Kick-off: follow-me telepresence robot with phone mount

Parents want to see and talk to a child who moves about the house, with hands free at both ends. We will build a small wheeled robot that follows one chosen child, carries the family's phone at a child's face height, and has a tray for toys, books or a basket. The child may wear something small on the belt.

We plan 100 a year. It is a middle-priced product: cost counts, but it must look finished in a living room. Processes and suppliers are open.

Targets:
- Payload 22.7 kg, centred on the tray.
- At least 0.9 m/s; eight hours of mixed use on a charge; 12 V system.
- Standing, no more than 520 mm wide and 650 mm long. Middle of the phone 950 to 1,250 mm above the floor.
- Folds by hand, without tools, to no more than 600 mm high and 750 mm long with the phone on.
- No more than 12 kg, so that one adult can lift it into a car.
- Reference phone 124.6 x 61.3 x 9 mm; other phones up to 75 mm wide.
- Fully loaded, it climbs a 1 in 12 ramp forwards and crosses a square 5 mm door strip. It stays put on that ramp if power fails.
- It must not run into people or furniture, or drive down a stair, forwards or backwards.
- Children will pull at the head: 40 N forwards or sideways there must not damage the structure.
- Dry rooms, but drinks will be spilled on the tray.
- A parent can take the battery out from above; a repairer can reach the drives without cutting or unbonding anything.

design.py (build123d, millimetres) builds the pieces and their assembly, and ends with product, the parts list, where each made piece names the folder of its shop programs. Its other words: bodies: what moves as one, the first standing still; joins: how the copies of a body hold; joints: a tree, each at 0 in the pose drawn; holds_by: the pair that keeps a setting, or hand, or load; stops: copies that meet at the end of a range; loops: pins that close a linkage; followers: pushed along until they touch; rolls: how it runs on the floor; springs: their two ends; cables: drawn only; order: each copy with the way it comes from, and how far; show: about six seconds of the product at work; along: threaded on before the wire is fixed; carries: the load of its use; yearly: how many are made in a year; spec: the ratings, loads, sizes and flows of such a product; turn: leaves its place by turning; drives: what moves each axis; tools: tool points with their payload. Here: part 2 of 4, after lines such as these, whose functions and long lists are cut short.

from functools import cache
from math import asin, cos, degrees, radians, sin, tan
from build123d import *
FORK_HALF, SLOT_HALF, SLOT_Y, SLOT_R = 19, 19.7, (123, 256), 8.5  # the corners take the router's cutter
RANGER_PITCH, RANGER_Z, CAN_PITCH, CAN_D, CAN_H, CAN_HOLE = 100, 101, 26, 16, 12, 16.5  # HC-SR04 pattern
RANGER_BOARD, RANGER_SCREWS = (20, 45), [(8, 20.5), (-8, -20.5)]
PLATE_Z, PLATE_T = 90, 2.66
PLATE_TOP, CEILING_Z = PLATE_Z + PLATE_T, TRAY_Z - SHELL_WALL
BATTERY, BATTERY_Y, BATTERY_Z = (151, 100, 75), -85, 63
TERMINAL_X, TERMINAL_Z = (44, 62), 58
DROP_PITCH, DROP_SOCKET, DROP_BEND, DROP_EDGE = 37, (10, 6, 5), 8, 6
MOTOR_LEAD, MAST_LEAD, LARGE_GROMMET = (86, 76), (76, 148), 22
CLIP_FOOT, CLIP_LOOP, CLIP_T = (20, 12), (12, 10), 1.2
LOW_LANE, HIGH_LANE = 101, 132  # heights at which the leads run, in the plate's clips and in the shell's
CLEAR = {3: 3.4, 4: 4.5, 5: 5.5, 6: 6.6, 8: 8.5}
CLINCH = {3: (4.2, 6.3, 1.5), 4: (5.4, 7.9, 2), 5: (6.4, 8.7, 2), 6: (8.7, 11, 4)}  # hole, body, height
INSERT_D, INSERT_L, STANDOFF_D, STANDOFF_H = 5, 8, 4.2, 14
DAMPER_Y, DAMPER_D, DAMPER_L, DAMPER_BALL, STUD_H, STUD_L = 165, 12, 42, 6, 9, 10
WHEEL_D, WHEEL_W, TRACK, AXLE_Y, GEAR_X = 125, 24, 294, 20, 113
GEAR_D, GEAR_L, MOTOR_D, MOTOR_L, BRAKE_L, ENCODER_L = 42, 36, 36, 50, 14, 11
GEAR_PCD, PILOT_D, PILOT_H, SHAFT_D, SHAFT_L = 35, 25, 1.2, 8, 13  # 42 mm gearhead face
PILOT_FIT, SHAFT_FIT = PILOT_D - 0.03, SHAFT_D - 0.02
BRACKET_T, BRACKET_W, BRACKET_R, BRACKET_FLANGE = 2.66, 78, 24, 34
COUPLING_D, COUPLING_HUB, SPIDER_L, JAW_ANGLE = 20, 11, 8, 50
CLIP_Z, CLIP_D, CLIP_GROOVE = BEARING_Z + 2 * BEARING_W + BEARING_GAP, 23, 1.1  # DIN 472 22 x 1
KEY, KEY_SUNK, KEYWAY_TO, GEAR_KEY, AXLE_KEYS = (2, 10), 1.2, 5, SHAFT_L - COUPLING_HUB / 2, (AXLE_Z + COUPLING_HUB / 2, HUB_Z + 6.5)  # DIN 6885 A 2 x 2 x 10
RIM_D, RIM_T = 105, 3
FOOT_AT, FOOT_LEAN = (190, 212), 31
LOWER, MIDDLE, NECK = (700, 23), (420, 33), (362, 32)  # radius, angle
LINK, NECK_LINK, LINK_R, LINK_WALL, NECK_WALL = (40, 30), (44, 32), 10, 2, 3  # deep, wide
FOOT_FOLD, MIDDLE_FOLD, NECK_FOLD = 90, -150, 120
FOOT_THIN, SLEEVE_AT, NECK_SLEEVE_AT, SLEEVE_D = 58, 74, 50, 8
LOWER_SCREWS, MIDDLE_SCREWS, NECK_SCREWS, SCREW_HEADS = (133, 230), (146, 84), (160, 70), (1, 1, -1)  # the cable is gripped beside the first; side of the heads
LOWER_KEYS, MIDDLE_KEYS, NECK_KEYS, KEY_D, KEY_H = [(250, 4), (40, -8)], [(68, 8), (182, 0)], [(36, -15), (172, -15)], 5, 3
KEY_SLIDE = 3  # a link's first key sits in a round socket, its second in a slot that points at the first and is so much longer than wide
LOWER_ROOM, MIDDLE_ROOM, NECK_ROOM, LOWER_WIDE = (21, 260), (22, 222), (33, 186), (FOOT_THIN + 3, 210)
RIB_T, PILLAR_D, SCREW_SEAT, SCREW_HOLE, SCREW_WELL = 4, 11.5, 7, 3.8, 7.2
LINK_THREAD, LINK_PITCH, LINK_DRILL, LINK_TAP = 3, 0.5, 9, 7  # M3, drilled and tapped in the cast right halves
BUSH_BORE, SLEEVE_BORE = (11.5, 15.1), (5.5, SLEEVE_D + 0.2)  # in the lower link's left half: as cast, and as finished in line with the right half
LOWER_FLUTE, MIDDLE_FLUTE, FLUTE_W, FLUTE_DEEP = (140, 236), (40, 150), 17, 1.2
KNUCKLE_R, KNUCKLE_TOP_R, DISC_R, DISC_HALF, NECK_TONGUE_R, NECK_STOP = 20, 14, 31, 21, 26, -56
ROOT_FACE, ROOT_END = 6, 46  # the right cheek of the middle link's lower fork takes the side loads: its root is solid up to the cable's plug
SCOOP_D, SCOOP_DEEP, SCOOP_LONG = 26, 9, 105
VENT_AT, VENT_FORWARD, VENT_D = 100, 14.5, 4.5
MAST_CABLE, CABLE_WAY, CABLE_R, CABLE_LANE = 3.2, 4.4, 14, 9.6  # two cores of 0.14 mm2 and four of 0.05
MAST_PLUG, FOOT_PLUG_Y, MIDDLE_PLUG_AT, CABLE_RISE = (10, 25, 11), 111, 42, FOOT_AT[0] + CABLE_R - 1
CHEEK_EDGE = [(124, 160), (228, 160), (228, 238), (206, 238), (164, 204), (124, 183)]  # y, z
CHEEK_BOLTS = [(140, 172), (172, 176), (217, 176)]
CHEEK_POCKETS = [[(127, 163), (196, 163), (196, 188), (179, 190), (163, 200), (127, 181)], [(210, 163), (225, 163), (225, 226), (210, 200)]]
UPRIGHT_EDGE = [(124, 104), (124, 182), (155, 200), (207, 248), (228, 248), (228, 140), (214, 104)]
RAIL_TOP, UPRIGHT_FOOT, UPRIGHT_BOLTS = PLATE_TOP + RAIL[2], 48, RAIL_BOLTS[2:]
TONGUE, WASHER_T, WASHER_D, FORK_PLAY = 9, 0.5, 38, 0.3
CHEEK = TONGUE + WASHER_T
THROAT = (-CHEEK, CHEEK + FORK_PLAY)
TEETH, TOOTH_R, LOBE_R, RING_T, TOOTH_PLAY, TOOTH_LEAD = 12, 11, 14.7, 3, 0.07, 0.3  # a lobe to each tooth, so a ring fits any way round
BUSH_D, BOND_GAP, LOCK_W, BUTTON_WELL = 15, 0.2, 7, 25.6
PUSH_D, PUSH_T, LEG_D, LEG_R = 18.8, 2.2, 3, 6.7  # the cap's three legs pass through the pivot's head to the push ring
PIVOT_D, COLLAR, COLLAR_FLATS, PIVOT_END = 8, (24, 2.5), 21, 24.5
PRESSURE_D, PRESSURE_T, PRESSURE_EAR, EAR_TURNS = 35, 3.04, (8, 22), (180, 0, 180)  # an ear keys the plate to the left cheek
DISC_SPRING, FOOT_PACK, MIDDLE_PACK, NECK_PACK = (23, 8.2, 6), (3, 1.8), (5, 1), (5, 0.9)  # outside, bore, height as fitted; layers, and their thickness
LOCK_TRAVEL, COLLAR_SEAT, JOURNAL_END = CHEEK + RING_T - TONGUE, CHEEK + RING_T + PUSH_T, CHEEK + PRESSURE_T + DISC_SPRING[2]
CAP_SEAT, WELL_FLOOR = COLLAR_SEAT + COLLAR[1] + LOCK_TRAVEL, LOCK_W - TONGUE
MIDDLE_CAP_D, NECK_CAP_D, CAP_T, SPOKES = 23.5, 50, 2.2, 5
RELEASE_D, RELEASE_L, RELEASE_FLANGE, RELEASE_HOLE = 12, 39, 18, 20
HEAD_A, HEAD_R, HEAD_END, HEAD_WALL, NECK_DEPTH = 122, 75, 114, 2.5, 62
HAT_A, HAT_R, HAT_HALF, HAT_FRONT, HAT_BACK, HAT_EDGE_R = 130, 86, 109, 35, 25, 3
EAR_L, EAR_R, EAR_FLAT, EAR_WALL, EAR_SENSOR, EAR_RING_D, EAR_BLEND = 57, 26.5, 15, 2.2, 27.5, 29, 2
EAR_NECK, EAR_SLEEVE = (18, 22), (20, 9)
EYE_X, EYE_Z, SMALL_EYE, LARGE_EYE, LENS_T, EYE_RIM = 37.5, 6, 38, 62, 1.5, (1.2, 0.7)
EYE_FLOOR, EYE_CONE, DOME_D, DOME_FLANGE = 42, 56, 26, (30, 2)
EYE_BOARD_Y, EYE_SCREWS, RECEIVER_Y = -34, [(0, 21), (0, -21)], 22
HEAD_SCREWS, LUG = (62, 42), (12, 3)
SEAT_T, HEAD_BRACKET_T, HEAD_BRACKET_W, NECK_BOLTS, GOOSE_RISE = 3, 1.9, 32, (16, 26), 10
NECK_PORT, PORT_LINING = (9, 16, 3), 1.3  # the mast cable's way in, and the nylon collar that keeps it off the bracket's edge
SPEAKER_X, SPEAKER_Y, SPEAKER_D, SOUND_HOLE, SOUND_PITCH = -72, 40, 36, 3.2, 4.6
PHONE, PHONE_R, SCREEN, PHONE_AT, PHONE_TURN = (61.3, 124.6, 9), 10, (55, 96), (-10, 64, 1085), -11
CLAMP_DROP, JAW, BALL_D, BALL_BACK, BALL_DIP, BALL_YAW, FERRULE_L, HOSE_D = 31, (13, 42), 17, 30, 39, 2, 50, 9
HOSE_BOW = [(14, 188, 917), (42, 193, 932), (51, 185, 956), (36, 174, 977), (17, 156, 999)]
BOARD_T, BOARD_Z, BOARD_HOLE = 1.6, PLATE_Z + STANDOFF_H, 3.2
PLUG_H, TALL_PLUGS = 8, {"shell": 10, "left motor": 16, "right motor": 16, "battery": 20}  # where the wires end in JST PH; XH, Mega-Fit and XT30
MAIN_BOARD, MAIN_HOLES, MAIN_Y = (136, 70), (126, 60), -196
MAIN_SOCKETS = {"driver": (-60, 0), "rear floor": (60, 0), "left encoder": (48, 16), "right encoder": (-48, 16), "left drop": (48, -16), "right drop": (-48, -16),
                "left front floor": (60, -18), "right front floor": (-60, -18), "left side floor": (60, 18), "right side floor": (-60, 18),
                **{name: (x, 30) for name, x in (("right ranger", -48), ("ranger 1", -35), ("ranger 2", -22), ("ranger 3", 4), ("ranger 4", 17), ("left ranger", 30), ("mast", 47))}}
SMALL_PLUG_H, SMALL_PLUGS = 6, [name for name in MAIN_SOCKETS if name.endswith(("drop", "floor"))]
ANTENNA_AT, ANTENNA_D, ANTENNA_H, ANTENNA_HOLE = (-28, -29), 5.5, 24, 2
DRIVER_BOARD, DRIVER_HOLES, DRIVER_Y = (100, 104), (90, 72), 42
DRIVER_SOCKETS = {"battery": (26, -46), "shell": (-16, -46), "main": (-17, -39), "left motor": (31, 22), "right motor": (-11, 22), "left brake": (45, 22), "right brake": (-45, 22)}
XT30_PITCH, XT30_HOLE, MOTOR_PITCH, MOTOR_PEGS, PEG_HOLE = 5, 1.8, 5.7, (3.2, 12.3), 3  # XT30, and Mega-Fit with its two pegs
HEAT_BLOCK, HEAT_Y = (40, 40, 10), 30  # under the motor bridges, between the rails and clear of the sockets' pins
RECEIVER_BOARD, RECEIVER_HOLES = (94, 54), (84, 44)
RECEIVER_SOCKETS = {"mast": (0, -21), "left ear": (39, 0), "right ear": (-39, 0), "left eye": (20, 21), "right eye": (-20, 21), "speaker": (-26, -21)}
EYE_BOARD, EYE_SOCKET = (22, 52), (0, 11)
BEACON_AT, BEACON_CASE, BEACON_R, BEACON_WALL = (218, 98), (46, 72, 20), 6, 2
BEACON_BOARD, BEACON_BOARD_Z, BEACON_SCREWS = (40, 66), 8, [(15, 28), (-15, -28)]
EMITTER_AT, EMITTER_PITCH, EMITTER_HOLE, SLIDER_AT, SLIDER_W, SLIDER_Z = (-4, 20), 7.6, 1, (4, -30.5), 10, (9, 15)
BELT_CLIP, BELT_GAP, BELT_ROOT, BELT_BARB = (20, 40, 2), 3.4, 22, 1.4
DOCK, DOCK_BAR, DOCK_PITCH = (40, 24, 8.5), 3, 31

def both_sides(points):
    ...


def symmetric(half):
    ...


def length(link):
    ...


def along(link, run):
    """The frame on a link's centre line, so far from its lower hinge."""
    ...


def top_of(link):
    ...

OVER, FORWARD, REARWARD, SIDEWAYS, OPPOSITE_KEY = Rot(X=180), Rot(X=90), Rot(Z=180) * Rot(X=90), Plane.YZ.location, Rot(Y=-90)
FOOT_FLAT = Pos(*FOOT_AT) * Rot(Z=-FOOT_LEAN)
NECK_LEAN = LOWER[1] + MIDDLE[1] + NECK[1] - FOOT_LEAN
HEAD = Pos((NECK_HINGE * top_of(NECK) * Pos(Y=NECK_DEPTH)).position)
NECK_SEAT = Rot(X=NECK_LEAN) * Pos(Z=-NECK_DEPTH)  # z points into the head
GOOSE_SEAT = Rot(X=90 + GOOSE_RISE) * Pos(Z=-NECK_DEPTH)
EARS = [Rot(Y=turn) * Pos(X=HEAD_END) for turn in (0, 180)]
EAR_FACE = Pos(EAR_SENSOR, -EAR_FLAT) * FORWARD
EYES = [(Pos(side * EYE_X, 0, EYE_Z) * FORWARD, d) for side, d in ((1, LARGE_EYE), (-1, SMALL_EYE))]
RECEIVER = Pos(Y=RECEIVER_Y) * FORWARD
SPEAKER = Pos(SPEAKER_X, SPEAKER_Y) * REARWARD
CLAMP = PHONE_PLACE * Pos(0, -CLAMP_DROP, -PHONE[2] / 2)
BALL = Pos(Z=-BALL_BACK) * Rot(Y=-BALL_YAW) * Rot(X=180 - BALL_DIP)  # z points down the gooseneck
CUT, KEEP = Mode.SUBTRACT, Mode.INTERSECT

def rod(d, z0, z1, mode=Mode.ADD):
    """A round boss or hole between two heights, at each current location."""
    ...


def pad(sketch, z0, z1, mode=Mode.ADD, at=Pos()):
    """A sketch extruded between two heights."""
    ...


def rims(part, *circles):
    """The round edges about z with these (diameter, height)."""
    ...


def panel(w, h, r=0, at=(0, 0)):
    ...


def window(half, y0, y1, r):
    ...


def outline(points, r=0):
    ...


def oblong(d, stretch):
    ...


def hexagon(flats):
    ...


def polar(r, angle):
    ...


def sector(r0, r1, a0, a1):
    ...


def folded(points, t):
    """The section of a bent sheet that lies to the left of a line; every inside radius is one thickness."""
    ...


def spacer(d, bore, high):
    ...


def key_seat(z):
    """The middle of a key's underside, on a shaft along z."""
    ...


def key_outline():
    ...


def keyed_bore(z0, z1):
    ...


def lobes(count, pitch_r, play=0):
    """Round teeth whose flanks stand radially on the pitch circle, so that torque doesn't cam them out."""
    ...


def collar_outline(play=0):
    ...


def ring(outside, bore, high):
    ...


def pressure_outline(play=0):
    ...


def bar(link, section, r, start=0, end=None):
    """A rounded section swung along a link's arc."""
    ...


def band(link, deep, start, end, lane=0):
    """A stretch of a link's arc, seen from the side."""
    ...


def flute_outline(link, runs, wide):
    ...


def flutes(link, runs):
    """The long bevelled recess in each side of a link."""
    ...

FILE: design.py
def screw_places(link, screws, heads):
    """z points to the screws' heads."""
    return [along(link, run) * (Pos() if heads > 0 else OVER) for run in screws]


LINK_SCREWS = [screw_places(*row) for row in zip((LOWER, MIDDLE, NECK), (LOWER_SCREWS, MIDDLE_SCREWS, NECK_SCREWS), SCREW_HEADS)]


def link_room(link, section, room, wall=LINK_WALL):
    return bar(link, [size - 2 * wall for size in section], LINK_R - wall, *room)


def pillars(link, screws, keys, grip):
    """What a link's core leaves standing: a pillar at each screw and key, and the rib that grips the cable; then the pins for their holes."""
    (socket, far), rib = [along(link, run) * Pos(X=x) for run, x in keys], along(link, grip)
    slot = Plane(far.position, x_dir=socket.position - far.position, z_dir=(0, 0, 1)).location
    pad(panel(2 * DISC_R, RIB_T), -DISC_HALF, DISC_HALF, CUT, rib)
    pad(panel(MAST_CABLE, 2 * RIB_T, at=(CABLE_LANE, 0)), 0, MAST_CABLE, at=rib)
    with Locations(*screws):
        rod(PILLAR_D, -DISC_HALF, DISC_HALF, CUT)
        rod(SCREW_HOLE, 0, SCREW_SEAT)
    for at, slide in ((socket, 0), (slot, KEY_SLIDE)):
        pad(oblong(KEY_D + 6, slide), -DISC_HALF, DISC_HALF, CUT, at)
        pad(oblong(KEY_D + 0.3, slide), 0, KEY_H + 0.4, at=at)


def tongue_seats(at):
    """On a tongue's outside: seats for ring and button, and a spigot for the left washer."""
    pad(lobes(TEETH, LOBE_R, BOND_GAP), -TONGUE, RING_T - TONGUE, CUT, at)
    with Locations(at):
        rod(BUTTON_WELL - 0.3, TONGUE, TONGUE + WASHER_T / 2)
        rod(BUTTON_WELL, -TONGUE, WELL_FLOOR, CUT)


def tongue_core(at, wrap, mouth):
    """The bush's bore, and the cable's groove round a hub that leads the clamp's force evenly from one half to the other."""
    hub = CABLE_R - CABLE_WAY / 2
    with Locations(at):
        rod(BUSH_D + BOND_GAP, WELL_FLOOR, CHEEK)
    pad(sector(hub, hub + CABLE_WAY, *wrap), 0, CABLE_WAY, at=at)
    pad(sector(hub, NECK_TONGUE_R + 0.2, *mouth), 0, CABLE_WAY, at=at)


def cheek_seats(at, cap_d):
    """On the right cheek's outside: the pivot's head and the cap."""
    head = -COLLAR_SEAT - COLLAR[1]
    pad(collar_outline(0.15), head, -COLLAR_SEAT, CUT, at)
    with Locations(at):
        rod(max(cap_d + 1, COLLAR[0] + 0.5), -DISC_HALF, head, CUT)


def cheek_core(at, ear_turn):
    """Room for lock ring and push ring on the right, for pressure plate and disc springs on the left."""
    pad(lobes(TEETH, LOBE_R, BOND_GAP), -CHEEK - RING_T, 0, at=at)
    pad(pressure_outline(0.2), 0, THROAT[1] + PRESSURE_T + 0.1, at=at * Rot(Z=ear_turn))
    with Locations(at):
        rod(PUSH_D + 0.5, -COLLAR_SEAT, 0)
        rod(DISC_SPRING[0] + 0.8, 0, DISC_HALF + 1)


def cable_way(link, start, end, way):
    pad(band(link, 2 * CABLE_WAY, start, end, way * (CABLE_LANE + 1.6)), 0, CABLE_WAY)


def mast_bracket(side):
    (front, knee), rear = UPRIGHT_EDGE[0], UPRIGHT_EDGE[-1][0]
    section = folded([(FORK_HALF, knee), (FORK_HALF, RAIL_TOP), (UPRIGHT_FOOT, RAIL_TOP)], BRACKET_T)
    with BuildPart() as bracket:
        pad(section, -rear, -front, at=FORWARD)
        with BuildSketch(Plane.YZ.offset(FORK_HALF)) as upright:
            add(outline(UPRIGHT_EDGE))
            fillet([v for v in upright.vertices() if v.Y > knee], 4)
            with Locations(*CHEEK_BOLTS):
                Circle(CLEAR[5] / 2, mode=CUT)
            with Locations(FOOT_AT):
                Circle(10, mode=CUT)
        extrude(amount=BRACKET_T, dir=(1, 0, 0))
        with Locations(*[(x, y, RAIL_TOP) for x, y in UPRIGHT_BOLTS]):
            Hole(CLINCH[6][0] / 2)
        if side < 0:
            mirror(about=Plane.YZ, mode=Mode.REPLACE)
    return bracket.part


def make_mast_bracket_left():
    return mast_bracket(1)


def make_mast_bracket_right():
    return mast_bracket(-1)


@cache
def fork_form():
    """The fork in the tower; its top is the floor of the slot. Both sides are pocketed behind the brackets."""
    with BuildSketch() as pocket:
        add(outline(CHEEK_EDGE))
        offset(amount=-3)
        with Locations(FOOT_AT):
            Circle(PRESSURE_EAR[1] + 3, mode=CUT)
        with Locations(*CHEEK_BOLTS):
            Circle(PILLAR_D / 2, mode=CUT)
    with BuildPart() as fork:
        pad(outline(CHEEK_EDGE, 2), -FORK_HALF, FORK_HALF)
        with Locations(FOOT_FLAT):
            rod(2 * KNUCKLE_R, -FORK_HALF, FORK_HALF)
        for side in (1, -1):
            pad(pocket.sketch, side * (CHEEK + 3), side * FORK_HALF, CUT)
        cheek_seats(FOOT_FLAT, RELEASE_FLANGE)
    return fork.part


@cache
def fork_core():
    """The throat, which stops the mast both ways, the pockets beside it, and the cable's way, which grips it at the bottom."""
    bottom = CHEEK_EDGE[0][1]
    with BuildPart() as core:
        for pocket in CHEEK_POCKETS:
            pad(outline(pocket, 2), -CHEEK, CHEEK)
        pad(panel(2 * PILLAR_D, PILLAR_D - 3, at=CHEEK_BOLTS[2]), -CHEEK, CHEEK, CUT)
        with Locations(*CHEEK_BOLTS):
            rod(PILLAR_D, -CHEEK, CHEEK, CUT)
            rod(5.2, -FORK_HALF, FORK_HALF)
        with Locations(FOOT_FLAT):
            rod(2 * KNUCKLE_R + 1, *THROAT)
        for fold in (0, FOOT_FOLD / 2, FOOT_FOLD):
            pad(band(LOWER, LINK[0] + 0.1, 0, FOOT_THIN), *THROAT, at=FOOT_FLAT * Rot(Z=fold))
        pad(window(CABLE_WAY, bottom + RIB_T, FOOT_AT[1], 0), *THROAT, at=Pos(X=CABLE_RISE))
        pad(window(MAST_CABLE / 2, bottom - 1, FOOT_AT[1], 0), 0, MAST_CABLE, at=Pos(X=CABLE_RISE))
        cheek_core(FOOT_FLAT, EAR_TURNS[0])
    return core.part


NOSE_H = 14  # the shoulder on which the middle link stands


@cache
def lower_form():
    top, wide = top_of(LOWER), LINK[1]
    with BuildPart() as link:
        add(bar(LOWER, LINK, LINK_R, 0, length(LOWER) + NOSE_H))
        pad(panel(LINK[0], 2 * NOSE_H, at=(LINK[0] / 2, NOSE_H)), -wide, wide, CUT, top)
        with Locations(Pos(), top):
            rod(2 * KNUCKLE_R - 1, -TONGUE, TONGUE)
        for side in (1, -1):
            pad(band(LOWER, 2 * LINK[0], -1, FOOT_THIN), side * TONGUE, side * wide, CUT)
            for fold in (0, MIDDLE_FOLD):
                pad(band(MIDDLE, LINK[0] + (0.1 if fold else 4), 0, 100), side * TONGUE, side * wide, CUT, top * Rot(Z=fold))
            with Locations(top):
                rod(2 * KNUCKLE_R + 1, side * TONGUE, side * wide, CUT)
        add(flutes(LOWER, LOWER_FLUTE), mode=CUT)
        tongue_seats(Pos())
        tongue_seats(top)
        with Locations(*LINK_SCREWS[0]):
            rod(SCREW_WELL, SCREW_SEAT, wide, CUT)
    return link.part


@cache
def lower_core():
    wide, narrow = LINK[1], TONGUE - 2.5
    with BuildPart() as core:
        add(link_room(LOWER, LINK, LOWER_ROOM))
        for side in (1, -1):
            for runs in ((0, LOWER_WIDE[0]), (LOWER_WIDE[1], length(LOWER))):
                pad(band(LOWER, LINK[0], *runs), side * narrow, side * wide, CUT)
            pad(flute_outline(LOWER, LOWER_FLUTE, FLUTE_W + 2), side * (wide / 2 - FLUTE_DEEP - LINK_WALL), side * wide, CUT)
        pillars(LOWER, LINK_SCREWS[0], LOWER_KEYS, LOWER_SCREWS[0])
        with Locations(along(LOWER, SLEEVE_AT)):
            rod(SLEEVE_D + 2 * LINK_WALL, -wide, wide, CUT)
            rod(SLEEVE_BORE[1], -wide / 2, wide / 2)
        tongue_core(Pos(), (-20, 45), (-140, 5))
        tongue_core(top_of(LOWER), (110, 225), (-50, 138))
        cable_way(LOWER, 7, LOWER_ROOM[0] + 1, 1)
        cable_way(LOWER, LOWER_ROOM[1] - 1, length(LOWER) - 7, -1)
    return core.part


LOWER_BORES = [(Pos(), CHEEK, BUSH_BORE), (top_of(LOWER), CHEEK, BUSH_BORE), (along(LOWER, SLEEVE_AT), LINK[1] / 2, SLEEVE_BORE)]  # place, length, diameters


@cache
def lower_left_core():
    """The left half is cast with stock in its bores and without screw holes."""
    whole = lower_core()
    with BuildPart() as core:
        add(whole)
        with Locations(*LINK_SCREWS[0]):
            rod(SCREW_WELL, 0, SCREW_SEAT, CUT)
        for at, long, (cast, finished) in LOWER_BORES:
            with Locations(at):
                rod(finished + BOND_GAP, 0, LINK[1], CUT)
                rod(cast, 0, long)
    return core.part


def neck_discs():
    with BuildPart() as discs:
        rod(2 * DISC_R, CHEEK, DISC_HALF)
        fillet(rims(discs, (2 * DISC_R, DISC_HALF)), 4)
        mirror(about=Plane.XY)
    return top_of(MIDDLE) * discs.part


def scoop_place():
    """z runs down the scoop in the middle link's front."""
    deep, shallow = (along(MIDDLE, length(MIDDLE) - run) * Pos(X=sunk - (LINK[0] + SCOOP_D) / 2) for run, sunk in ((DISC_R, SCOOP_DEEP), (SCOOP_LONG, 0)))
    return Plane(deep.position, x_dir=(0, 0, 1), z_dir=shallow.position - deep.position).location


def neck_room(scoop, wall):
    """What the middle link gives up to the folded neck: a scoop of that section, and the neck's own outline with so much more all round."""
    with BuildPart() as room:
        pad(scoop, -DISC_R, SCOOP_LONG - DISC_R + 8, at=scoop_place())
        pad(band(NECK, NECK_LINK[0] + 0.1 + 2 * wall, 0, 80), -LINK[1] / 2 - 1, LINK[1] / 2 + 1, at=top_of(MIDDLE) * Rot(Z=NECK_FOLD))
        add(neck_discs(), mode=CUT)
    return room.part


@cache
def middle_form():
    half = LINK[1] / 2
    with BuildPart() as knuckles:
        with BuildSketch(Plane.XZ) as profile:
            Polygon((0, CHEEK), (WASHER_D / 2, CHEEK), (KNUCKLE_R, CHEEK + 0.5), (KNUCKLE_R, half - 1), (KNUCKLE_TOP_R, DISC_HALF), (0, DISC_HALF), align=None)
            fillet([v for v in profile.vertices() if v.X > 0 and v.Y > CHEEK + 1], 4)
        revolve()
        mirror(about=Plane.XY)
    with BuildPart() as link:
        add(bar(MIDDLE, LINK, LINK_R))
        add(flutes(MIDDLE, MIDDLE_FLUTE), mode=CUT)
        add([knuckles.part, neck_discs()])
        cheek_seats(Pos(), MIDDLE_CAP_D)
        cheek_seats(top_of(MIDDLE), NECK_CAP_D)
        with Locations(*LINK_SCREWS[1]):
            rod(SCREW_WELL, SCREW_SEAT, LINK[1], CUT)
    return link.part


@cache
def middle_core():
    top, wide, below = top_of(MIDDLE), LINK[1], top_of(LOWER).inverse()
    folded_down = Rot(Z=-MIDDLE_FOLD) * below
    with BuildSketch() as scoop:
        Circle(SCOOP_D / 2)
    with BuildPart() as core:
        add(link_room(MIDDLE, LINK, MIDDLE_ROOM))
        add(neck_room(panel(wide, SCOOP_D + 2 * LINK_WALL), LINK_WALL), mode=CUT)
        pad(band(LOWER, LINK[0] + 2 * LINK_WALL, length(LOWER) - 100, length(LOWER)), -wide, wide, CUT, folded_down)
        with Locations(top):
            rod(2 * DISC_R + 0.4, -wide, wide, CUT)
        for side in (1, -1):
            pad(flute_outline(MIDDLE, MIDDLE_FLUTE, FLUTE_W + 2), side * (wide / 2 - FLUTE_DEEP - LINK_WALL), side * wide, CUT)
        pad(band(MIDDLE, LINK[0], 0, ROOT_END), -wide, -ROOT_FACE, CUT)
        pillars(MIDDLE, LINK_SCREWS[1], MIDDLE_KEYS, MIDDLE_SCREWS[0])
        with Locations(along(MIDDLE, VENT_AT) * Pos(X=-VENT_FORWARD)):
            rod(VENT_D, -wide / 2, 0)
        # throat of the lower fork, and the way from it to the cable's socket
        rod(2 * KNUCKLE_R + 0.4, *THROAT)
        pad(band(LOWER, 2 * LINK[0], length(LOWER) - 30, length(LOWER) + NOSE_H + 0.03), *THROAT, at=below)
        pad(band(LOWER, LINK[0] + 0.1, length(LOWER) - 100, length(LOWER)), *THROAT, at=folded_down)
        pad(band(MIDDLE, 16, 0, MIDDLE_PLUG_AT, -7), -ROOT_FACE, 8)
        # throat of the upper fork, and a pocket in each disc
        add(neck_room(scoop.sketch, 0))
        with Locations(top):
            rod(2 * NECK_TONGUE_R + 1, *THROAT)
        pad(sector(1, DISC_R + 0.5, NECK_STOP - 0.1, 0), *THROAT, at=top)
        pad(sector(KNUCKLE_R, DISC_R - 3, -10, 190), -COLLAR_SEAT, DISC_HALF - 3, at=top)
        cheek_core(Pos(), EAR_TURNS[1])
        cheek_core(top, EAR_TURNS[2])
        cable_way(MIDDLE, length(MIDDLE) - DISC_R - 2, length(MIDDLE), 1)
    return core.part


@cache
def neck_form():
    with BuildPart() as link:
        add(bar(NECK, NECK_LINK, LINK_R))
        rod(2 * NECK_TONGUE_R, -TONGUE, TONGUE)
        pad(sector(1, DISC_R, NECK_STOP, 70), -TONGUE, TONGUE)
        for side in (1, -1):
            rod(2 * DISC_R + 1, side * TONGUE, side * DISC_HALF, CUT)
        tongue_seats(Pos())
        with Locations(*LINK_SCREWS[2]):
            rod(SCREW_WELL, SCREW_SEAT, DISC_HALF, CUT)
    return link.part


@cache
def neck_core():
    half = NECK_LINK[1] / 2
    with BuildPart() as core:
        add(link_room(NECK, NECK_LINK, NECK_ROOM, NECK_WALL))
        rod(2 * (DISC_R + NECK_WALL) + 1, -half, half, CUT)
        pillars(NECK, LINK_SCREWS[2], NECK_KEYS, NECK_SCREWS[0])
        with Locations(*LINK_SCREWS[2]):
            rod(2.8, -11, 0)
        with Locations(along(NECK, NECK_SLEEVE_AT)):
            rod(SLEEVE_D + 2 * NECK_WALL, -half, half, CUT)
            rod(SLEEVE_D + 0.2, -half, half)
        tongue_core(Pos(), (-70, 45), (-200, NECK_STOP + 18))
        cable_way(NECK, 7, NECK_ROOM[0] + 3, 1)
        pad(panel(17, 24, 3), -1, length(NECK) - NECK_ROOM[1] + 2, at=top_of(NECK) * FORWARD)
        with Locations(top_of(NECK) * FORWARD), GridLocations(*NECK_BOLTS[::-1], 2, 2):
            rod(INSERT_D, 0, INSERT_L + 2)
    return core.part

def link_half(form, core, side, link=None, keys=()):
    """One half of a form less its core. The right half of a link has the keys."""
    with BuildPart() as half:
        add(form)
        add(core, mode=CUT)
        split(bisect_by=Plane.XY, keep=Keep.TOP if side > 0 else Keep.BOTTOM)
        for run, x in keys if side < 0 else ():
            with Locations(along(link, run) * Pos(X=x)):
                rod(KEY_D, 0, KEY_H - 1)
                with Locations((0, 0, KEY_H - 0.5)):
                    Cone(KEY_D / 2, KEY_D / 2 - 0.5, 1)
    return half.part


def tapped(casting, screws):
    with BuildPart() as half:
        add(casting)
        with Locations(*screws):
            rod(LINK_THREAD - LINK_PITCH, -LINK_DRILL, 0, CUT)
            rod(LINK_THREAD, -LINK_TAP, 0, CUT)
    return half.part


def make_foot_cheek_left():
    return link_half(fork_form(), fork_core(), 1)


def make_foot_cheek_right():
    return link_half(fork_form(), fork_core(), -1)


def lower_left_casting():
    return link_half(lower_form(), lower_left_core(), 1)


def make_lower_link_left():
    casting = lower_left_casting()
    with BuildPart() as half:
        add(casting)
        with Locations(*LINK_SCREWS[0]):
            Hole(SCREW_HOLE / 2)
        for at, long, (cast, finished) in LOWER_BORES:
            with Locations(at):
                Hole(finished / 2)
    return half.part


def lower_right_casting():
    return link_half(lower_form(), lower_core(), -1, LOWER, LOWER_KEYS)


def make_lower_link_right():
    return tapped(lower_right_casting(), LINK_SCREWS[0])


def make_middle_link_left():
    return link_half(middle_form(), middle_core(), 1)


def middle_right_casting():
    return link_half(middle_form(), middle_core(), -1, MIDDLE, MIDDLE_KEYS)


def make_middle_link_right():
    return tapped(middle_right_casting(), LINK_SCREWS[1])


def make_neck_link_left():
    return link_half(neck_form(), neck_core(), 1)


def make_neck_link_right():
    return link_half(neck_form(), neck_core(), -1, NECK, NECK_KEYS)


def make_foot_sleeve():
    return spacer(SLEEVE_D, 5, LINK[1] - 0.4)


def make_neck_sleeve():
    return spacer(SLEEVE_D, 5, NECK_LINK[1] - 0.4)


# ---------------------------------------------------------------- head

def ovoid(a, r, x0, x1, start=0, arc=360):
    """Part of an ellipsoid about x; angles run forward from the top."""
    with BuildPart() as body:
        with BuildSketch(Plane(Rot(X=90 + start))):
            Ellipse(a, r)
            add(panel(x1 - x0, 2 * r, at=((x0 + x1) / 2, r)), mode=KEEP)
        revolve(axis=Axis.X, revolution_arc=arc)
    return body.part


@cache
def skull(inset, start):
    """The front (0) or rear (180) half of the head as a solid, so far inside its skin."""
    return ovoid(HEAD_A - inset, HEAD_R - inset, inset - HEAD_END, HEAD_END - inset, start, 180)


def seam_band(outer, inner):
    with BuildSketch() as sketch:
        Ellipse(HEAD_A - outer, HEAD_R - outer)
        Ellipse(HEAD_A - inner, HEAD_R - inner, mode=CUT)
        Rectangle(2 * HEAD_END - 24, 2 * HEAD_R, mode=KEEP)
    return sketch.sketch


def seam_notches():
    """Openings in the seam for the ears' necks and the cap's lugs."""
    for at in EARS:
        pad(panel(EAR_NECK[0] + 0.3, EAR_NECK[1] + 0.3, 2), -HEAD_WALL - 1, 1, CUT, at * SIDEWAYS)
    for side in (1, -1):
        pad(panel(LUG[0] + 0.6, 2 * LUG[1], at=(side * HEAD_SCREWS[0], 0)), HEAD_SCREWS[1] + LUG[0] / 2, HEAD_R, CUT)


def eye_rebates(wide, deep):
    """What is taken from the face at both eyes: so much wider all round than the lens, and so deep."""
    floor = skull(deep, 0)
    with BuildPart() as rebates:
        for at, d in EYES:
            with Locations(at):
                rod(d + 2 * wide, EYE_CONE, HEAD_R + 1)
        add(floor, mode=CUT)
    return rebates.part


def make_head_front():
    skin, room = skull(0, 0), skull(HEAD_WALL, 0)
    with BuildPart() as hollow:
        add(room)
        with Locations(FORWARD), GridLocations(2 * HEAD_SCREWS[0], 2 * HEAD_SCREWS[1], 2, 2):
            rod(9, 0, HEAD_R, CUT)
        for at, d in EYES:
            with BuildSketch(Plane(at * FORWARD)):
                Polygon((0, EYE_FLOOR - 2), (DOME_D / 2 + 4, EYE_FLOOR - 2), (d / 2 + 2, EYE_CONE - 2), (d / 2 + 2, HEAD_R), (0, HEAD_R), align=None)
            revolve(axis=at.z_axis, mode=CUT)
            with Locations(at), Locations(*EYE_SCREWS):
                rod(7, -EYE_BOARD_Y, HEAD_R, CUT)
    rebates = [eye_rebates(0.15, LENS_T + 0.1), eye_rebates(*EYE_RIM)]
    with BuildPart() as face:
        add(skin)
        add(hollow.part, mode=CUT)
        pad(seam_band(HEAD_WALL / 2, HEAD_WALL + 2), 0, 3, at=FORWARD)
        pad(seam_band(HEAD_WALL + 0.3, HEAD_WALL + 2), -2.5, 0, at=FORWARD)
        for rebate in rebates:
            add(rebate, mode=CUT)
        for at, d in EYES:
            with BuildSketch(Plane(at * FORWARD)):
                Polygon((0, EYE_FLOOR), (DOME_D / 2 + 2, EYE_FLOOR), (d / 2 - 2, EYE_CONE), (d / 2 - 2, HEAD_R + 1), (0, HEAD_R + 1), align=None)
            revolve(axis=at.z_axis, mode=CUT)
            with Locations(at):
                rod(DOME_D + 0.3, EYE_FLOOR - 3, EYE_FLOOR, CUT)
                with Locations(*EYE_SCREWS):
                    rod(2.3, -EYE_BOARD_Y, 9 - EYE_BOARD_Y, CUT)
        with Locations(FORWARD), GridLocations(2 * HEAD_SCREWS[0], 2 * HEAD_SCREWS[1], 2, 2):
            rod(2.8, 0, 12, CUT)
        seam_notches()
    return face.part


def neck_port(wall=0):
    wide, long, r = NECK_PORT
    return panel(wide + 2 * wall, long + 2 * wall, r + wall)


def make_head_rear():
    skin, room = skull(0, 180), skull(HEAD_WALL, 180)
    with BuildPart() as hollow:
        add(room)
        with Locations(REARWARD):
            with GridLocations(2 * HEAD_SCREWS[0], 2 * HEAD_SCREWS[1], 2, 2):
                rod(11, 0, HEAD_R, CUT)
            with GridLocations(*RECEIVER_HOLES, 2, 2):
                rod(7, RECEIVER_Y, HEAD_R, CUT)
        pad(panel(NECK_LINK[1] + 7, NECK_LINK[0] + 7, LINK_R + 3.5), -20, SEAT_T, CUT, NECK_SEAT)
        with Locations(GOOSE_SEAT):
            rod(24, -20, SEAT_T, CUT)
        add(SPEAKER * Pos(Z=-2) * ring(SPEAKER_D + 4, SPEAKER_D - 4, HEAD_R), mode=CUT)
    with BuildPart() as back:
        add(skin)
        add(hollow.part, mode=CUT)
        pad(panel(NECK_LINK[1] + 0.5, NECK_LINK[0] + 0.9, LINK_R), -20, 0, CUT, NECK_SEAT)
        pad(neck_port(PORT_LINING), SEAT_T, 2 * SEAT_T, at=NECK_SEAT)
        pad(neck_port(), 0, 2 * SEAT_T, CUT, NECK_SEAT)
        with Locations(NECK_SEAT), GridLocations(*NECK_BOLTS, 2, 2):
            rod(CLEAR[4], 0, SEAT_T, CUT)
        with Locations(GOOSE_SEAT):
            rod(14.4, -20, 0, CUT)
            rod(CLEAR[8], 0, SEAT_T, CUT)
        with Locations(SPEAKER):
            rod(SPEAKER_D + 0.3, -2, 0, CUT)
            with Locations((0, 0), *[polar(SOUND_PITCH * n, 60 * k / n) for n in (1, 2, 3) for k in range(6 * n)]):
                rod(SOUND_HOLE, 0, HEAD_R, CUT)
        with Locations(REARWARD):
            with GridLocations(2 * HEAD_SCREWS[0], 2 * HEAD_SCREWS[1], 2, 2):
                rod(3.8, 0, 2 * LUG[1], CUT)
                rod(SCREW_WELL + 0.3, 2 * LUG[1], HEAD_R, CUT)
            with GridLocations(*RECEIVER_HOLES, 2, 2):
                rod(2.3, RECEIVER_Y, RECEIVER_Y + 10, CUT)
            with Locations(*both_sides([HEAD_SCREWS])):
                rod(LUG[0] + 1, 0, LUG[1], CUT)
        seam_notches()
    return back.part


def make_head_cap():
    x, z = HEAD_SCREWS
    with BuildPart() as lugs:
        with BuildSketch(Plane.XZ):
            with Locations(*both_sides([(x, z + 20)])):
                SlotCenterToCenter(40, LUG[0], rotation=90)
            with Locations(*both_sides([HEAD_SCREWS])):
                Circle(3.8 / 2, mode=CUT)
        extrude(amount=-LUG[1])
        add(ovoid(HAT_A - 1, HAT_R - 1, -HAT_HALF, HAT_HALF, -90, 180), mode=KEEP)
    with BuildPart() as cap:
        add(ovoid(HAT_A, HAT_R, -HAT_HALF, HAT_HALF, -HAT_BACK, HAT_BACK + HAT_FRONT))
        fillet(cap.faces().filter_by(GeomType.PLANE, reverse=True).edges(), HAT_EDGE_R)
        add(ovoid(HAT_A - HEAD_WALL, HAT_R - HEAD_WALL, 4 - HAT_HALF, HAT_HALF - 4, 3 - HAT_BACK, HAT_BACK + HAT_FRONT - 6), mode=CUT)
        add(ovoid(HEAD_A + 0.2, HEAD_R + 0.2, -HEAD_END, HEAD_END, 180), mode=CUT)
        add(lugs.part)
    return cap.part


def make_ear():
    with BuildPart() as hollow:
        add(ovoid(EAR_L - EAR_WALL, EAR_R - EAR_WALL, EAR_WALL, EAR_L - 6, -90))
        split(bisect_by=Plane.XZ.offset(EAR_FLAT - 3), keep=Keep.BOTTOM)
    with BuildPart() as ear:
        add(ovoid(EAR_L, EAR_R, 0, EAR_L - 0.1, -90))
        split(bisect_by=Plane.XZ.offset(EAR_FLAT), keep=Keep.BOTTOM)
        fillet(ear.faces().filter_by(GeomType.PLANE).sort_by(SortBy.AREA)[-2:].edges(), EAR_BLEND)
        add(hollow.part, mode=CUT)
        groove = HEAD_WALL + 0.3
        pad(panel(*EAR_NECK, 2), -groove, 0, at=SIDEWAYS)
        pad(panel(EAR_NECK[0] + 8, EAR_NECK[1] + 8, 4), -groove - 2, -groove, at=SIDEWAYS)
        pad(panel(EAR_NECK[0] - 5, EAR_NECK[1] - 5, 2), -groove - 2, EAR_WALL + 1, CUT, SIDEWAYS)
        with Locations(EAR_FACE):
            rod(EAR_SLEEVE[0] + 0.3, -4, 0, CUT)
    return ear.part


def make_ear_ring():
    d, deep = EAR_SLEEVE
    with BuildPart() as bezel:
        rod(EAR_RING_D, 0, 2)
        rod(d, -deep, 0)
        Hole(CAN_D / 2 + 0.05)
        fillet(rims(bezel, (EAR_RING_D, 2)), 1.5)
        chamfer(rims(bezel, (CAN_D + 0.1, 2)), 2)
        chamfer(rims(bezel, (d, -deep)), 0.5)
    return bezel.part


def lens(at, d):
    with BuildPart() as glass:
        with Locations(at):
            rod(d, EYE_CONE, HEAD_R + 1)
        add(skull(0, 0), mode=KEEP)
        add(skull(LENS_T, 0), mode=CUT)
    return glass.part


def make_large_lens():
    return lens(*EYES[0])


def make_small_lens():
    return lens(*EYES[1])


def make_eye_dome():
    with BuildPart() as dome:
        Sphere(DOME_D / 2)
        split(bisect_by=Plane.XY)
        rod(DOME_D, -2, 0)
        rod(DOME_FLANGE[0], -2 - DOME_FLANGE[1], -2)
    return dome.part


def make_head_bracket():
    r, bend = NECK_DEPTH - SEAT_T, 90 + GOOSE_RISE - NECK_LEAN
    knee = Vector(r * tan(radians(bend / 2)), 0)
    section = folded([(-NECK_LINK[0] / 2, 0), knee, knee + polar(knee.X + 14, bend)], HEAD_BRACKET_T)
    with BuildPart() as bracket:
        extrude(Plane.YZ * section, HEAD_BRACKET_W / 2, both=True)
        fillet([e for e in bracket.edges().filter_by(GeomType.LINE) if abs(e.length - HEAD_BRACKET_T) < 0.001], 4)
        pad(neck_port(PORT_LINING + 0.3), 0, HEAD_BRACKET_T, CUT)
        with GridLocations(*NECK_BOLTS, 2, 2):
            Hole(CLEAR[4] / 2)
        with Locations((NECK_SEAT * Pos(Z=SEAT_T)).inverse() * GOOSE_SEAT):
            Hole(CLEAR[8] / 2)
    return bracket.part


# ---------------------------------------------------------------- beacon

def make_beacon_case():
    (wide, high, thick), deck = BEACON_CASE, BEACON_BOARD_Z + BOARD_T
    with BuildPart() as case:
        pad(panel(wide, high, BEACON_R), BEACON_WALL, thick)
        fillet(case.edges().group_by(Axis.Z)[-1], 2)
        pad(panel(wide - 2 * BEACON_WALL, high - 2 * BEACON_WALL, BEACON_R - BEACON_WALL), 0, thick - BEACON_WALL, CUT)
        with Locations(*BEACON_SCREWS):
            rod(7, deck, thick - BEACON_WALL)
            rod(2.3, deck, thick - BEACON_WALL, CUT)
        with Locations(EMITTER_AT):
            rod(CAN_HOLE, deck, thick, CUT)
        pad(window(SLIDER_W / 2, 0, SLIDER_Z[1], 1), high / 2 - BEACON_WALL, high / 2, CUT, Pos(X=SLIDER_AT[0]) * FORWARD)
    return case.part


def make_beacon_lid():
    """Its two pillars clamp the board, so the cell comes out only with a screwdriver. The belt clip's barb is ramped both ways."""
    (wide, long, t), under = BELT_CLIP, -BELT_GAP
    barb, tip = BELT_ROOT - DOCK[1], BELT_ROOT - long
    clip = [(BELT_ROOT, 0), (BELT_ROOT, under), (barb, under), (barb - 1, under + BELT_BARB), (barb - 6, under), (tip + 4, under), (tip, under - t / 2), (tip, under - t),
            (BELT_ROOT + 2, under - t), (BELT_ROOT + 6, 0)]
    with BuildPart() as lid:
        pad(panel(*BEACON_CASE[:2], BEACON_R), 0, BEACON_WALL)
        for inset, mode in ((BEACON_WALL + 0.2, Mode.ADD), (BEACON_WALL + 1.4, CUT)):
            pad(panel(BEACON_CASE[0] - 2 * inset, BEACON_CASE[1] - 2 * inset, BEACON_R - inset), BEACON_WALL, BEACON_WALL + 2, mode)
        pad(outline(clip), -wide / 2, wide / 2, at=SIDEWAYS)
        pad(panel(SLIDER_W - 0.6, BEACON_WALL + 0.4, at=(SLIDER_AT[0], (BEACON_WALL + 0.4 - BEACON_CASE[1]) / 2)), BEACON_WALL, SLIDER_Z[0])  # closes the switch's notch
        with Locations(*BEACON_SCREWS):
            rod(9, BEACON_WALL, BEACON_BOARD_Z)
            rod(BOARD_HOLE, 0, BEACON_BOARD_Z, CUT)
            rod(6, 0, 2 * BEACON_WALL, CUT)
    return lid.part


def make_beacon_dock():
    with BuildPart() as dock:
        extrude(panel(*DOCK[:2], 4), DOCK[2])
        pad(panel(BELT_CLIP[0] + 0.8, DOCK[1]), 0, DOCK[2] - DOCK_BAR, CUT)
        with GridLocations(DOCK_PITCH, 0, 2, 1):
            rod(2.3, 0, 7.2, CUT)
    return dock.part


# ---------------------------------------------------------------- boards

def board(size, holes):
    with BuildPart() as laminate:
        extrude(panel(*size, 3), BOARD_T)
        with Locations(*holes):
            Hole(BOARD_HOLE / 2)
    return laminate.part


def corners(pitch):
    return both_sides([(pitch[0] / 2, side * pitch[1] / 2) for side in (1, -1)])


def make_main_board():
    bare = board(MAIN_BOARD, corners(MAIN_HOLES))
    with BuildPart() as main:
        add(bare)
        with Locations(ANTENNA_AT):
            Hole(ANTENNA_HOLE / 2)
    return main.part


def make_driver_board():
    bare = board(DRIVER_BOARD, corners(DRIVER_HOLES))
    with BuildPart() as driver:
        add(bare)
        with Locations(DRIVER_SOCKETS["battery"]), GridLocations(XT30_PITCH, 0, 2, 1):
            Hole(XT30_HOLE / 2)
        with Locations(DRIVER_SOCKETS["left motor"], DRIVER_SOCKETS["right motor"]), Locations((MOTOR_PEGS[0], 0)), GridLocations(0, MOTOR_PEGS[1], 1, 2):
            Hole(PEG_HOLE / 2)
    return driver.part


def make_heat_block():
    """Leads the motor bridges' heat into the chassis plate."""
    with BuildPart() as block:
        extrude(panel(*HEAT_BLOCK[:2]), HEAT_BLOCK[2])
    return block.part


def make_receiver_board():
    return board(RECEIVER_BOARD, corners(RECEIVER_HOLES))


def make_beacon_board():
    bare = board(BEACON_BOARD, BEACON_SCREWS)
    with BuildPart() as beacon:
        add(bare)
        with Locations(EMITTER_AT), GridLocations(EMITTER_PITCH, 0, 2, 1):
            Hole(EMITTER_HOLE / 2)
    return beacon.part


def make_eye_board():
    return board(EYE_BOARD, EYE_SCREWS)


# ---------------------------------------------------------------- bought units: outer shape and mounting only

def make_gearmotor():
    tail = GEAR_L + MOTOR_L + BRAKE_L
    with BuildPart() as motor:
        rod(GEAR_D, -GEAR_L, 0)
        rod(MOTOR_D, BRAKE_L - tail, -GEAR_L)
        rod(MOTOR_D - 3, -tail, BRAKE_L - tail)
        rod(MOTOR_D - 4, -tail - ENCODER_L, -tail)
        rod(PILOT_FIT, 0, PILOT_H)
        chamfer(rims(motor, (PILOT_FIT, PILOT_H), (GEAR_D, 0), (GEAR_D, -GEAR_L)), 0.4)
        pad(panel(MOTOR_D, 16, 1), -tail - ENCODER_L, -tail)  # lead outlets
        rod(SHAFT_D + 0.03, -12, PILOT_H, CUT)
        with PolarLocations(GEAR_PCD / 2, 4, 45):
            rod(4, -10, 0, CUT)
    return motor.part


def make_gearmotor_shaft():
    with BuildPart() as shaft:
        rod(SHAFT_FIT, -12, SHAFT_L)
        rod(10, PILOT_H + 0.2, SHAFT_L - COUPLING_HUB)  # the coupling's hub stops on this collar
        chamfer(rims(shaft, (SHAFT_FIT, SHAFT_L)), 0.4)
        pad(key_outline(), 0, KEY[0], at=key_seat(GEAR_KEY))
    return shaft.part


def make_key():
    with BuildPart() as key:
        pad(key_outline(), 0, KEY[0])
    return key.part


def make_coupling_hub():
    r = COUPLING_D / 2
    with BuildPart() as hub:
        rod(COUPLING_D, -COUPLING_HUB, 0)
        keyed_bore(-COUPLING_HUB, 0)
        for turn in (45, 225):
            pad(sector(r / 2 + 0.1, r, turn - JAW_ANGLE / 2, turn + JAW_ANGLE / 2), 0, SPIDER_L - 1)
        with Locations(Pos(Z=-COUPLING_HUB / 2) * OPPOSITE_KEY):
            rod(4, 0, r, CUT)
    return hub.part


def make_coupling_spider():
    r, half = COUPLING_D / 2, 45 - JAW_ANGLE / 2
    with BuildPart() as spider:
        rod(r, 0, SPIDER_L)
        for turn in range(0, 360, 90):
            pad(sector(r / 2 - 1, r, turn - half, turn + half), 0, SPIDER_L)
    return spider.part


def make_tyre():
    with BuildPart() as tyre:
        rod(WHEEL_D, -WHEEL_W / 2, WHEEL_W / 2)
        fillet(tyre.edges().filter_by(GeomType.CIRCLE), 7)
        Hole(RIM_D / 2 + 0.05)
    return tyre.part


def make_circlip():
    with BuildPart() as clip:
        pad(sector(9.4, CLIP_D / 2, 20, 340), 0, 1)
    return clip.part


def make_caster_stem(d, high, long):
    race = d - 14
    with BuildPart() as stem:
        rod(race, high - 8, high - 4)
        fillet(rims(stem, (race, high - 4)), 2.5)
        pad(hexagon(17), high - 4, high)
        rod(8, high - 12, high + long)
        rod(14, high - 13, high - 10.1)
    return stem.part


def make_caster_fork(d, wide, trail, high):
    top, half, axle = high - 8.05, wide / 2 + 4, Pos(0, -trail, d / 2) * SIDEWAYS
    cheek = [(-trail - 8, d / 2 - 8), (-trail + 6, d / 2 - 8), (d / 2 - 7, top - 8), (d / 2 - 7, top + 8), (-trail - 5, top + 8)]
    with BuildPart() as fork:
        pad(folded(symmetric([(half, 0), (half, top)]), 2), -40, 40, at=FORWARD)
        pad(outline(cheek, 5), -half, half, KEEP, SIDEWAYS)
        rod(8.1, top - 3, top, CUT)
        with Locations(axle):
            rod(6, -half, half)
        for side in (1, -1):
            pad(hexagon(9), side * half, side * (half + 2.5), at=axle)
    return fork.part


def make_caster_wheel(d, wide):
    with BuildPart() as wheel:
        rod(d, -wide / 2, wide / 2)
        fillet(wheel.edges().filter_by(GeomType.CIRCLE), 6)
        for side in (1, -1):
            rod(d - 18, side * (wide / 2 - 3), side * wide / 2, CUT)
        rod(14, -wide / 2 - 1.7, wide / 2 + 1.7)
        Hole(6.1 / 2)
    return wheel.part


def make_damper_stud():
    with BuildPart() as stud:
        rod(4, -STUD_L, 0)
        pad(hexagon(8), 0, 3)
        rod(3, 3, STUD_H)
        with Locations((0, 0, STUD_H)):
            Sphere(DAMPER_BALL / 2)
    return stud.part


def damper_socket():
    rod(DAMPER_BALL + 3, -1.5, 8)
    Sphere(DAMPER_BALL / 2 + 0.03, mode=CUT)


def make_damper_rod():
    with BuildPart() as plunger:
        damper_socket()
        rod(4, 8, 36)
    return plunger.part


def make_damper_body():
    with BuildPart() as body:
        damper_socket()
        rod(DAMPER_D, 8, DAMPER_L)
        rod(4.05, 12, DAMPER_L, CUT)
    return body.part


def make_battery():
    with BuildPart() as battery:
        extrude(panel(*BATTERY[:2]), BATTERY[2])
        fillet(battery.edges(), 2)
        with Locations(*[(x, BATTERY[1] / 2 + 3, TERMINAL_Z) for x in TERMINAL_X]):
            Box(6.3, 6, 0.8)
    return battery.part


def make_transducer():
    with BuildPart() as can:
        rod(CAN_D, 0, CAN_H)
        rod(CAN_D - 3, CAN_H - 2, CAN_H, CUT)
        with Locations((0, 0, CAN_H - 1.4)):
            Cone(1.5, 3.5, 1.2)
    return can.part


def make_beacon_emitter():
    can = make_transducer()
    with BuildPart() as emitter:
        add(can)
        with GridLocations(EMITTER_PITCH, 0, 2, 1):
            rod(EMITTER_HOLE - 0.2, -3, 0)
    return emitter.part


def make_ranger():
    can = make_transducer()
    with BuildPart() as ranger:
        pad(panel(*RANGER_BOARD, 1), -BOARD_T, 0)
        with Locations(*RANGER_SCREWS):
            Hole(2.4 / 2)
        with GridLocations(0, CAN_PITCH, 1, 2):
            add(can)
        pad(panel(5, 10), -BOARD_T - 4, -BOARD_T)  # socket
    return ranger.part


def make_heat_pad():
    """As squeezed between block and driver board."""
    with BuildPart() as soft:
        extrude(panel(*HEAT_BLOCK[:2]), BOARD_Z - PLATE_TOP - HEAT_BLOCK[2])
    return soft.part


def make_drop_sensor():
    with BuildPart() as sensor:
        with BuildSketch():
            SlotCenterToCenter(DROP_PITCH, 7.5)
            with GridLocations(DROP_PITCH, 0, 2, 1):
                Circle(BOARD_HOLE / 2, mode=CUT)
        extrude(amount=-1.5)
        pad(panel(29.5, 13, 1), -13, 0)
        pad(panel(*DROP_SOCKET[:2]), 0, DROP_SOCKET[2])
        with GridLocations(20, 0, 2, 1):
            rod(6, -13.5, -13)
    return sensor.part


def make_toggle_switch():
    with BuildPart() as switch:
        pad(panel(13, 12, 1), -12, 0)
        for x in (-4, 4):
            pad(panel(0.8, 4, at=(x, 0)), -17, -12)
        rod(6, 0, 7.5)
        with Locations((0, 0, 12)):
            Cone(1.6, 2.3, 9)
        fillet(switch.edges().sort_by(Axis.Z)[-1], 1.5)
    return switch.part


def make_cable_clip():
    (wide, high), long = CLIP_LOOP, CLIP_FOOT[1]
    middle = (0, CLIP_T + high / 2)
    with BuildPart() as clip:
        pad(panel(*CLIP_FOOT, 2), 0, CLIP_T)
        pad(panel(wide + 2 * CLIP_T, high + 2 * CLIP_T, 1 + CLIP_T, middle), -long / 3, long / 3, at=FORWARD)
        pad(panel(wide, high, 1, middle), -long, long, CUT, FORWARD)
        pad(panel(wide, long, at=(wide / 2, 0)), CLIP_T, 2 * CLIP_T, CUT)  # the leads snap in under the free end
    return clip.part


def make_jack():
    with BuildPart() as jack:
        rod(10, 0, 2)
        rod(8, -8, 0)
        rod(6.5, -13, -8)
        rod(5.6, -7, 2, CUT)
        rod(2, -7, 1)
    return jack.part


def make_grommet(hole):
    with BuildPart() as grommet:
        rod(hole, 0, PLATE_T)
        for z in (-1.5, PLATE_T):
            rod(hole + 2, z, z + 1.5)
        Hole(hole / 2 - 2.5)
    return grommet.part


def make_antenna():
    with BuildPart() as antenna:
        rod(ANTENNA_HOLE - 0.2, -3, 0)
        rod(4, 0, 3)
        rod(ANTENNA_D, 3, ANTENNA_H)
        rod(ANTENNA_D - 1.6, 3.8, ANTENNA_H, CUT)
    return antenna.part


def make_battery_plug():
    with BuildPart() as plug:
        pad(outline([(-5.1, -2.6), (3.6, -2.6), (5.1, -1), (5.1, 1), (3.6, 2.6), (-5.1, 2.6)]), 0, TALL_PLUGS["battery"])
        with GridLocations(XT30_PITCH, 0, 2, 1):
            rod(XT30_HOLE - 0.2, -3, 0)
    return plug.part


def make_mast_plug():
    high, long, wide = MAST_PLUG
    with BuildPart() as pair:
        pad(panel(high, long), -wide / 2, wide / 2)
        pad(panel(2, 10, at=(high / 2 + 1, -4)), -2, 2)  # latch
    return pair.part


def make_speaker():
    with BuildPart() as speaker:
        rod(SPEAKER_D, -3, 0)
        rod(20, -9, -3)
        with Locations((0, 0, -1)):
            Cone(6, SPEAKER_D / 2 - 3, 2, mode=CUT)
    return speaker.part


def make_gooseneck_stud():
    with BuildPart() as stud:
        rod(14, -30, 0)
        chamfer(rims(stud, (14, -30)), 2)
        rod(8, 0, 16)
    return stud.part


def make_gooseneck():
    start, end = Plane(HEAD * GOOSE_SEAT * Pos(Z=-30)), Plane(CLAMP * BALL * Pos(Z=FERRULE_L))
    with BuildPart() as hose:
        with BuildLine():
            Spline(start.origin, *HOSE_BOW, end.origin, tangents=(-start.z_dir, -end.z_dir), tangent_scalars=(1, 1))
        with BuildSketch(start):
            Circle(HOSE_D / 2)
        sweep()
    return hose.part


def make_ball_end():
    with BuildPart() as end:
        Sphere(BALL_D / 2)
        rod(7, 0, 18)
        with Locations((0, 0, (18 + FERRULE_L) / 2)):
            Cone(7.5, HOSE_D / 2 + 1, FERRULE_L - 18)
    return end.part


def jaw(side):
    x, (w, h) = PHONE[0] / 2, JAW
    with BuildPart() as grip:
        pad(outline([(side * x, -h / 2), (side * (x + w), 6 - h / 2), (side * (x + w), h / 2 - 6), (side * x, h / 2)], 3), -12, PHONE[2] + 1)
        fillet(grip.edges().filter_by(Plane.XY), 1.5)
    return grip.part


def make_phone_clamp():
    with BuildPart() as clamp:
        pad(panel(PHONE[0] + 4, 32, 3, (-2.2, 0)), -12, 0)
        add(jaw(-1))
        with Locations((0, 9)):
            rod(14, 12 - BALL_BACK, -12)
        with Locations(BALL):
            rod(22, -20, 0)
            Sphere(BALL_D / 2, mode=CUT)
        pad(panel(PHONE[0] - 4, 20.2, at=(3, 0)), -9.1, -2.9, CUT)
    return clamp.part


def make_clamp_jaw():
    with BuildPart() as slider:
        add(jaw(1))
        pad(panel(PHONE[0] - 8, 20, at=(8, 0)), -9, -3)
    return slider.part


def make_ball_nut():
    with BuildPart() as nut:
        rod(27, -8, 4.5)
        chamfer(rims(nut, (27, 4.5)), 2)
        with PolarLocations(14.5, 12):
            rod(4, -8, 4.5, CUT)
        rod(22.2, -8, 0.5, CUT)
        Sphere(BALL_D / 2, mode=CUT)
    return nut.part


def make_phone():
    w, h, t = PHONE
    with BuildPart() as phone:
        extrude(panel(w, h, PHONE_R), t / 2, both=True)
        fillet(phone.edges().filter_by(Plane.XY), 2)
        pad(panel(*SCREEN, 0.5), t / 2 - 1, t / 2, CUT)
        pad(panel(16, 1.8, 0.8, (0, h / 2 - 5)), t / 2 - 0.6, t / 2, CUT)  # earpiece
        pad(panel(16, 5, 2.4, (0, 7 - h / 2)), t / 2, t / 2 + 0.3)  # home key
        with Locations((-15, h / 2 - 7), (19, h / 2 - 7)):
            rod(3.5, t / 2 - 0.6, t / 2, CUT)  # light sensor and camera
        pad(panel(2, 11, 0.5, (w / 2 - 0.4, 30)), -1, 1)  # side key
    return phone.part


def make_phone_screen():
    with BuildPart() as screen:
        pad(panel(*SCREEN, 0.5), PHONE[2] / 2 - 1, PHONE[2] / 2)
    return screen.part


# ---------------------------------------------------------------- standard parts

HEADS = {"ISO4762": {4: (7, 4, 3), 5: (8.5, 5, 4), 6: (10, 6, 5)}, "ISO7380": {4: (7.6, 2.2, 2.5), 5: (9.5, 2.75, 3)},
         "ISO7045": {3: (5.6, 2.4, 0)}, "TAPPING": {2.2: (4.2, 1.8, 0), 2.9: (5.5, 2.4, 0), 3.5: (6.6, 2.9, 0)}}  # across, high, key
LOCKNUTS = {4: (7, 3.2, 5), 5: (8, 4.7, 6.2), 6: (10, 5.2, 7), 8: (13, 6.8, 9.2)}  # flats, hexagon, overall
THIN_NUTS = {6: (10, 3, 3), 8: (13, 4, 4)}


@cache
def make_screw(standard, d, long):
    across, high, key = HEADS[standard][d]
    with BuildPart() as screw:
        rod(across, 0, high)
        fillet(rims(screw, (across, high)), high * (0.1 if standard == "ISO4762" else 0.8))
        rod(d, -long, 0)
        chamfer(rims(screw, (d, -long)), 0.12 * d)
        for recess in [hexagon(key)] if key else [panel(across / 2, 0.7), panel(0.7, across / 2)]:
            pad(recess, 0.45 * high, high, CUT)
    return screw.part


@cache
def make_set_screw(long):
    with BuildPart() as screw:
        rod(4, -long, 0)
        chamfer(rims(screw, (4, -long)), 0.48)
        pad(hexagon(2), -2, 0, CUT)
    return screw.part


@cache
def make_nut(d, flats, high, overall):
    with BuildPart() as nut:
        extrude(hexagon(flats), high)
        rod(0.9 * flats, 0, overall)
        Hole(d / 2)
    return nut.part


@cache
def make_clinch_nut(d):
    shank, body, high = CLINCH[d]
    with BuildPart() as nut:
        rod(body, 0, high)
        rod(shank, -0.9, 0)
        Hole(d / 2)
    return nut.part


def make_disc_spring(layers, t):
    """A pack as fitted, each layer facing the last; drawn as one piece."""
    outer, inner, high, land = DISC_SPRING[0] / 2, DISC_SPRING[1] / 2, DISC_SPRING[2] / layers, 0.5
    section = [(inner, high), (inner, high - t), (outer - land, 0), (outer, 0), (outer, t), (inner + land, high)]
    with BuildPart() as pack:
        for k in range(layers):
            revolve(Plane.XZ * outline([(r, k * high + (high - z if k % 2 else z)) for r, z in section]))
    return pack.part


# ---------------------------------------------------------------- cables

def spot(at, x=0, y=0, z=0):
    return (at * Pos(x, y, z)).position


def way(at, x=0, y=0, z=1):
    return (spot(at, x, y, z) - at.position).normalized()


def run_of(body, d, *turns):
    """Points and headings of a cable that runs from corner to corner, in bends of four diameters."""
    turns = [Vector(p) for p in turns]
    legs = [b - a for a, b in zip(turns, turns[1:])]
    wanted = [0] + [4 * d * tan(radians(a.get_angle(b) / 2)) for a, b in zip(legs, legs[1:])] + [0]
    points = [(turns[0], legs[0])]
    for k, leg in enumerate(legs):
        step = leg.normalized() * min(1, (leg.length - 0.5) / (wanted[k] + wanted[k + 1]))
        points += [(turns[n] + step * (sign * wanted[n]), leg) for n, sign in ((k, 1), (k + 1, -1)) if wanted[n]]
    return [[body, p, heading.normalized()] for p, heading in points + [(turns[-1], legs[-1])]]


def lead(d, colour, *turns, body="base"):
    return {"d": d, "finish": f"{colour} plastic", "through": run_of(body, d, *turns)}


def out_of(at, reach, x=0, y=0, z=0):
    """A cable's end and its first corner, straight out along z."""
    return [spot(at, x, y, z), spot(at, x, y, z + reach)]


def into(at, reach, x=0, y=0, z=0):
    return out_of(at, reach, x, y, z)[::-1]

def main_plug(name):
    return Pos(0, MAIN_Y, BOARD_Z + BOARD_T + (SMALL_PLUG_H if name in SMALL_PLUGS else PLUG_H)) * Pos(*MAIN_SOCKETS[name])


def driver_plug(name):
    return Pos(0, DRIVER_Y, BOARD_Z + BOARD_T + TALL_PLUGS.get(name, PLUG_H)) * Pos(*DRIVER_SOCKETS[name])


def head_plug(name):
    return HEAD * RECEIVER * Pos(*RECEIVER_SOCKETS[name], BOARD_T + PLUG_H)


def motor_end(side, dx, dy, outlet_x, z):
    """From a height down through a large grommet, inward behind the axle beam, and forward under it to a motor."""
    x, y, low = side * (MOTOR_LEAD[0] + dx), MOTOR_LEAD[1] + dy, WHEEL_D / 2 - 2 - dx
    return [(x, y, z), (x, y, low), (side * outlet_x, y, low), (side * outlet_x, AXLE_Y + MOTOR_D / 2, low)]


def power_leads():
    terminals = [Pos(x, BATTERY_Y + BATTERY[1] / 2 + 6, BATTERY_Z + TERMINAL_Z) * REARWARD for x in TERMINAL_X]
    leads = [lead(2.8, colour, *out_of(at, 9), *into(driver_plug("battery"), 20, pin)) for colour, at, pin in zip(("red", "black"), terminals, (-XT30_PITCH / 2, XT30_PITCH / 2))]
    for side, name in ((1, "left"), (-1, "right")):
        for colour, k in (("red", -1), ("black", 1)):
            leads += [lead(2.3, colour, *out_of(driver_plug(name + " motor"), 15, side * k * MOTOR_PITCH / 2), *motor_end(side, -3, 1.3 * k, 9 - 1.3 * k, HIGH_LANE + 4)),
                      lead(1.3, colour, *out_of(driver_plug(name + " brake"), 8, 0, k), *motor_end(side, k, -5, 12, 122))]
    return leads
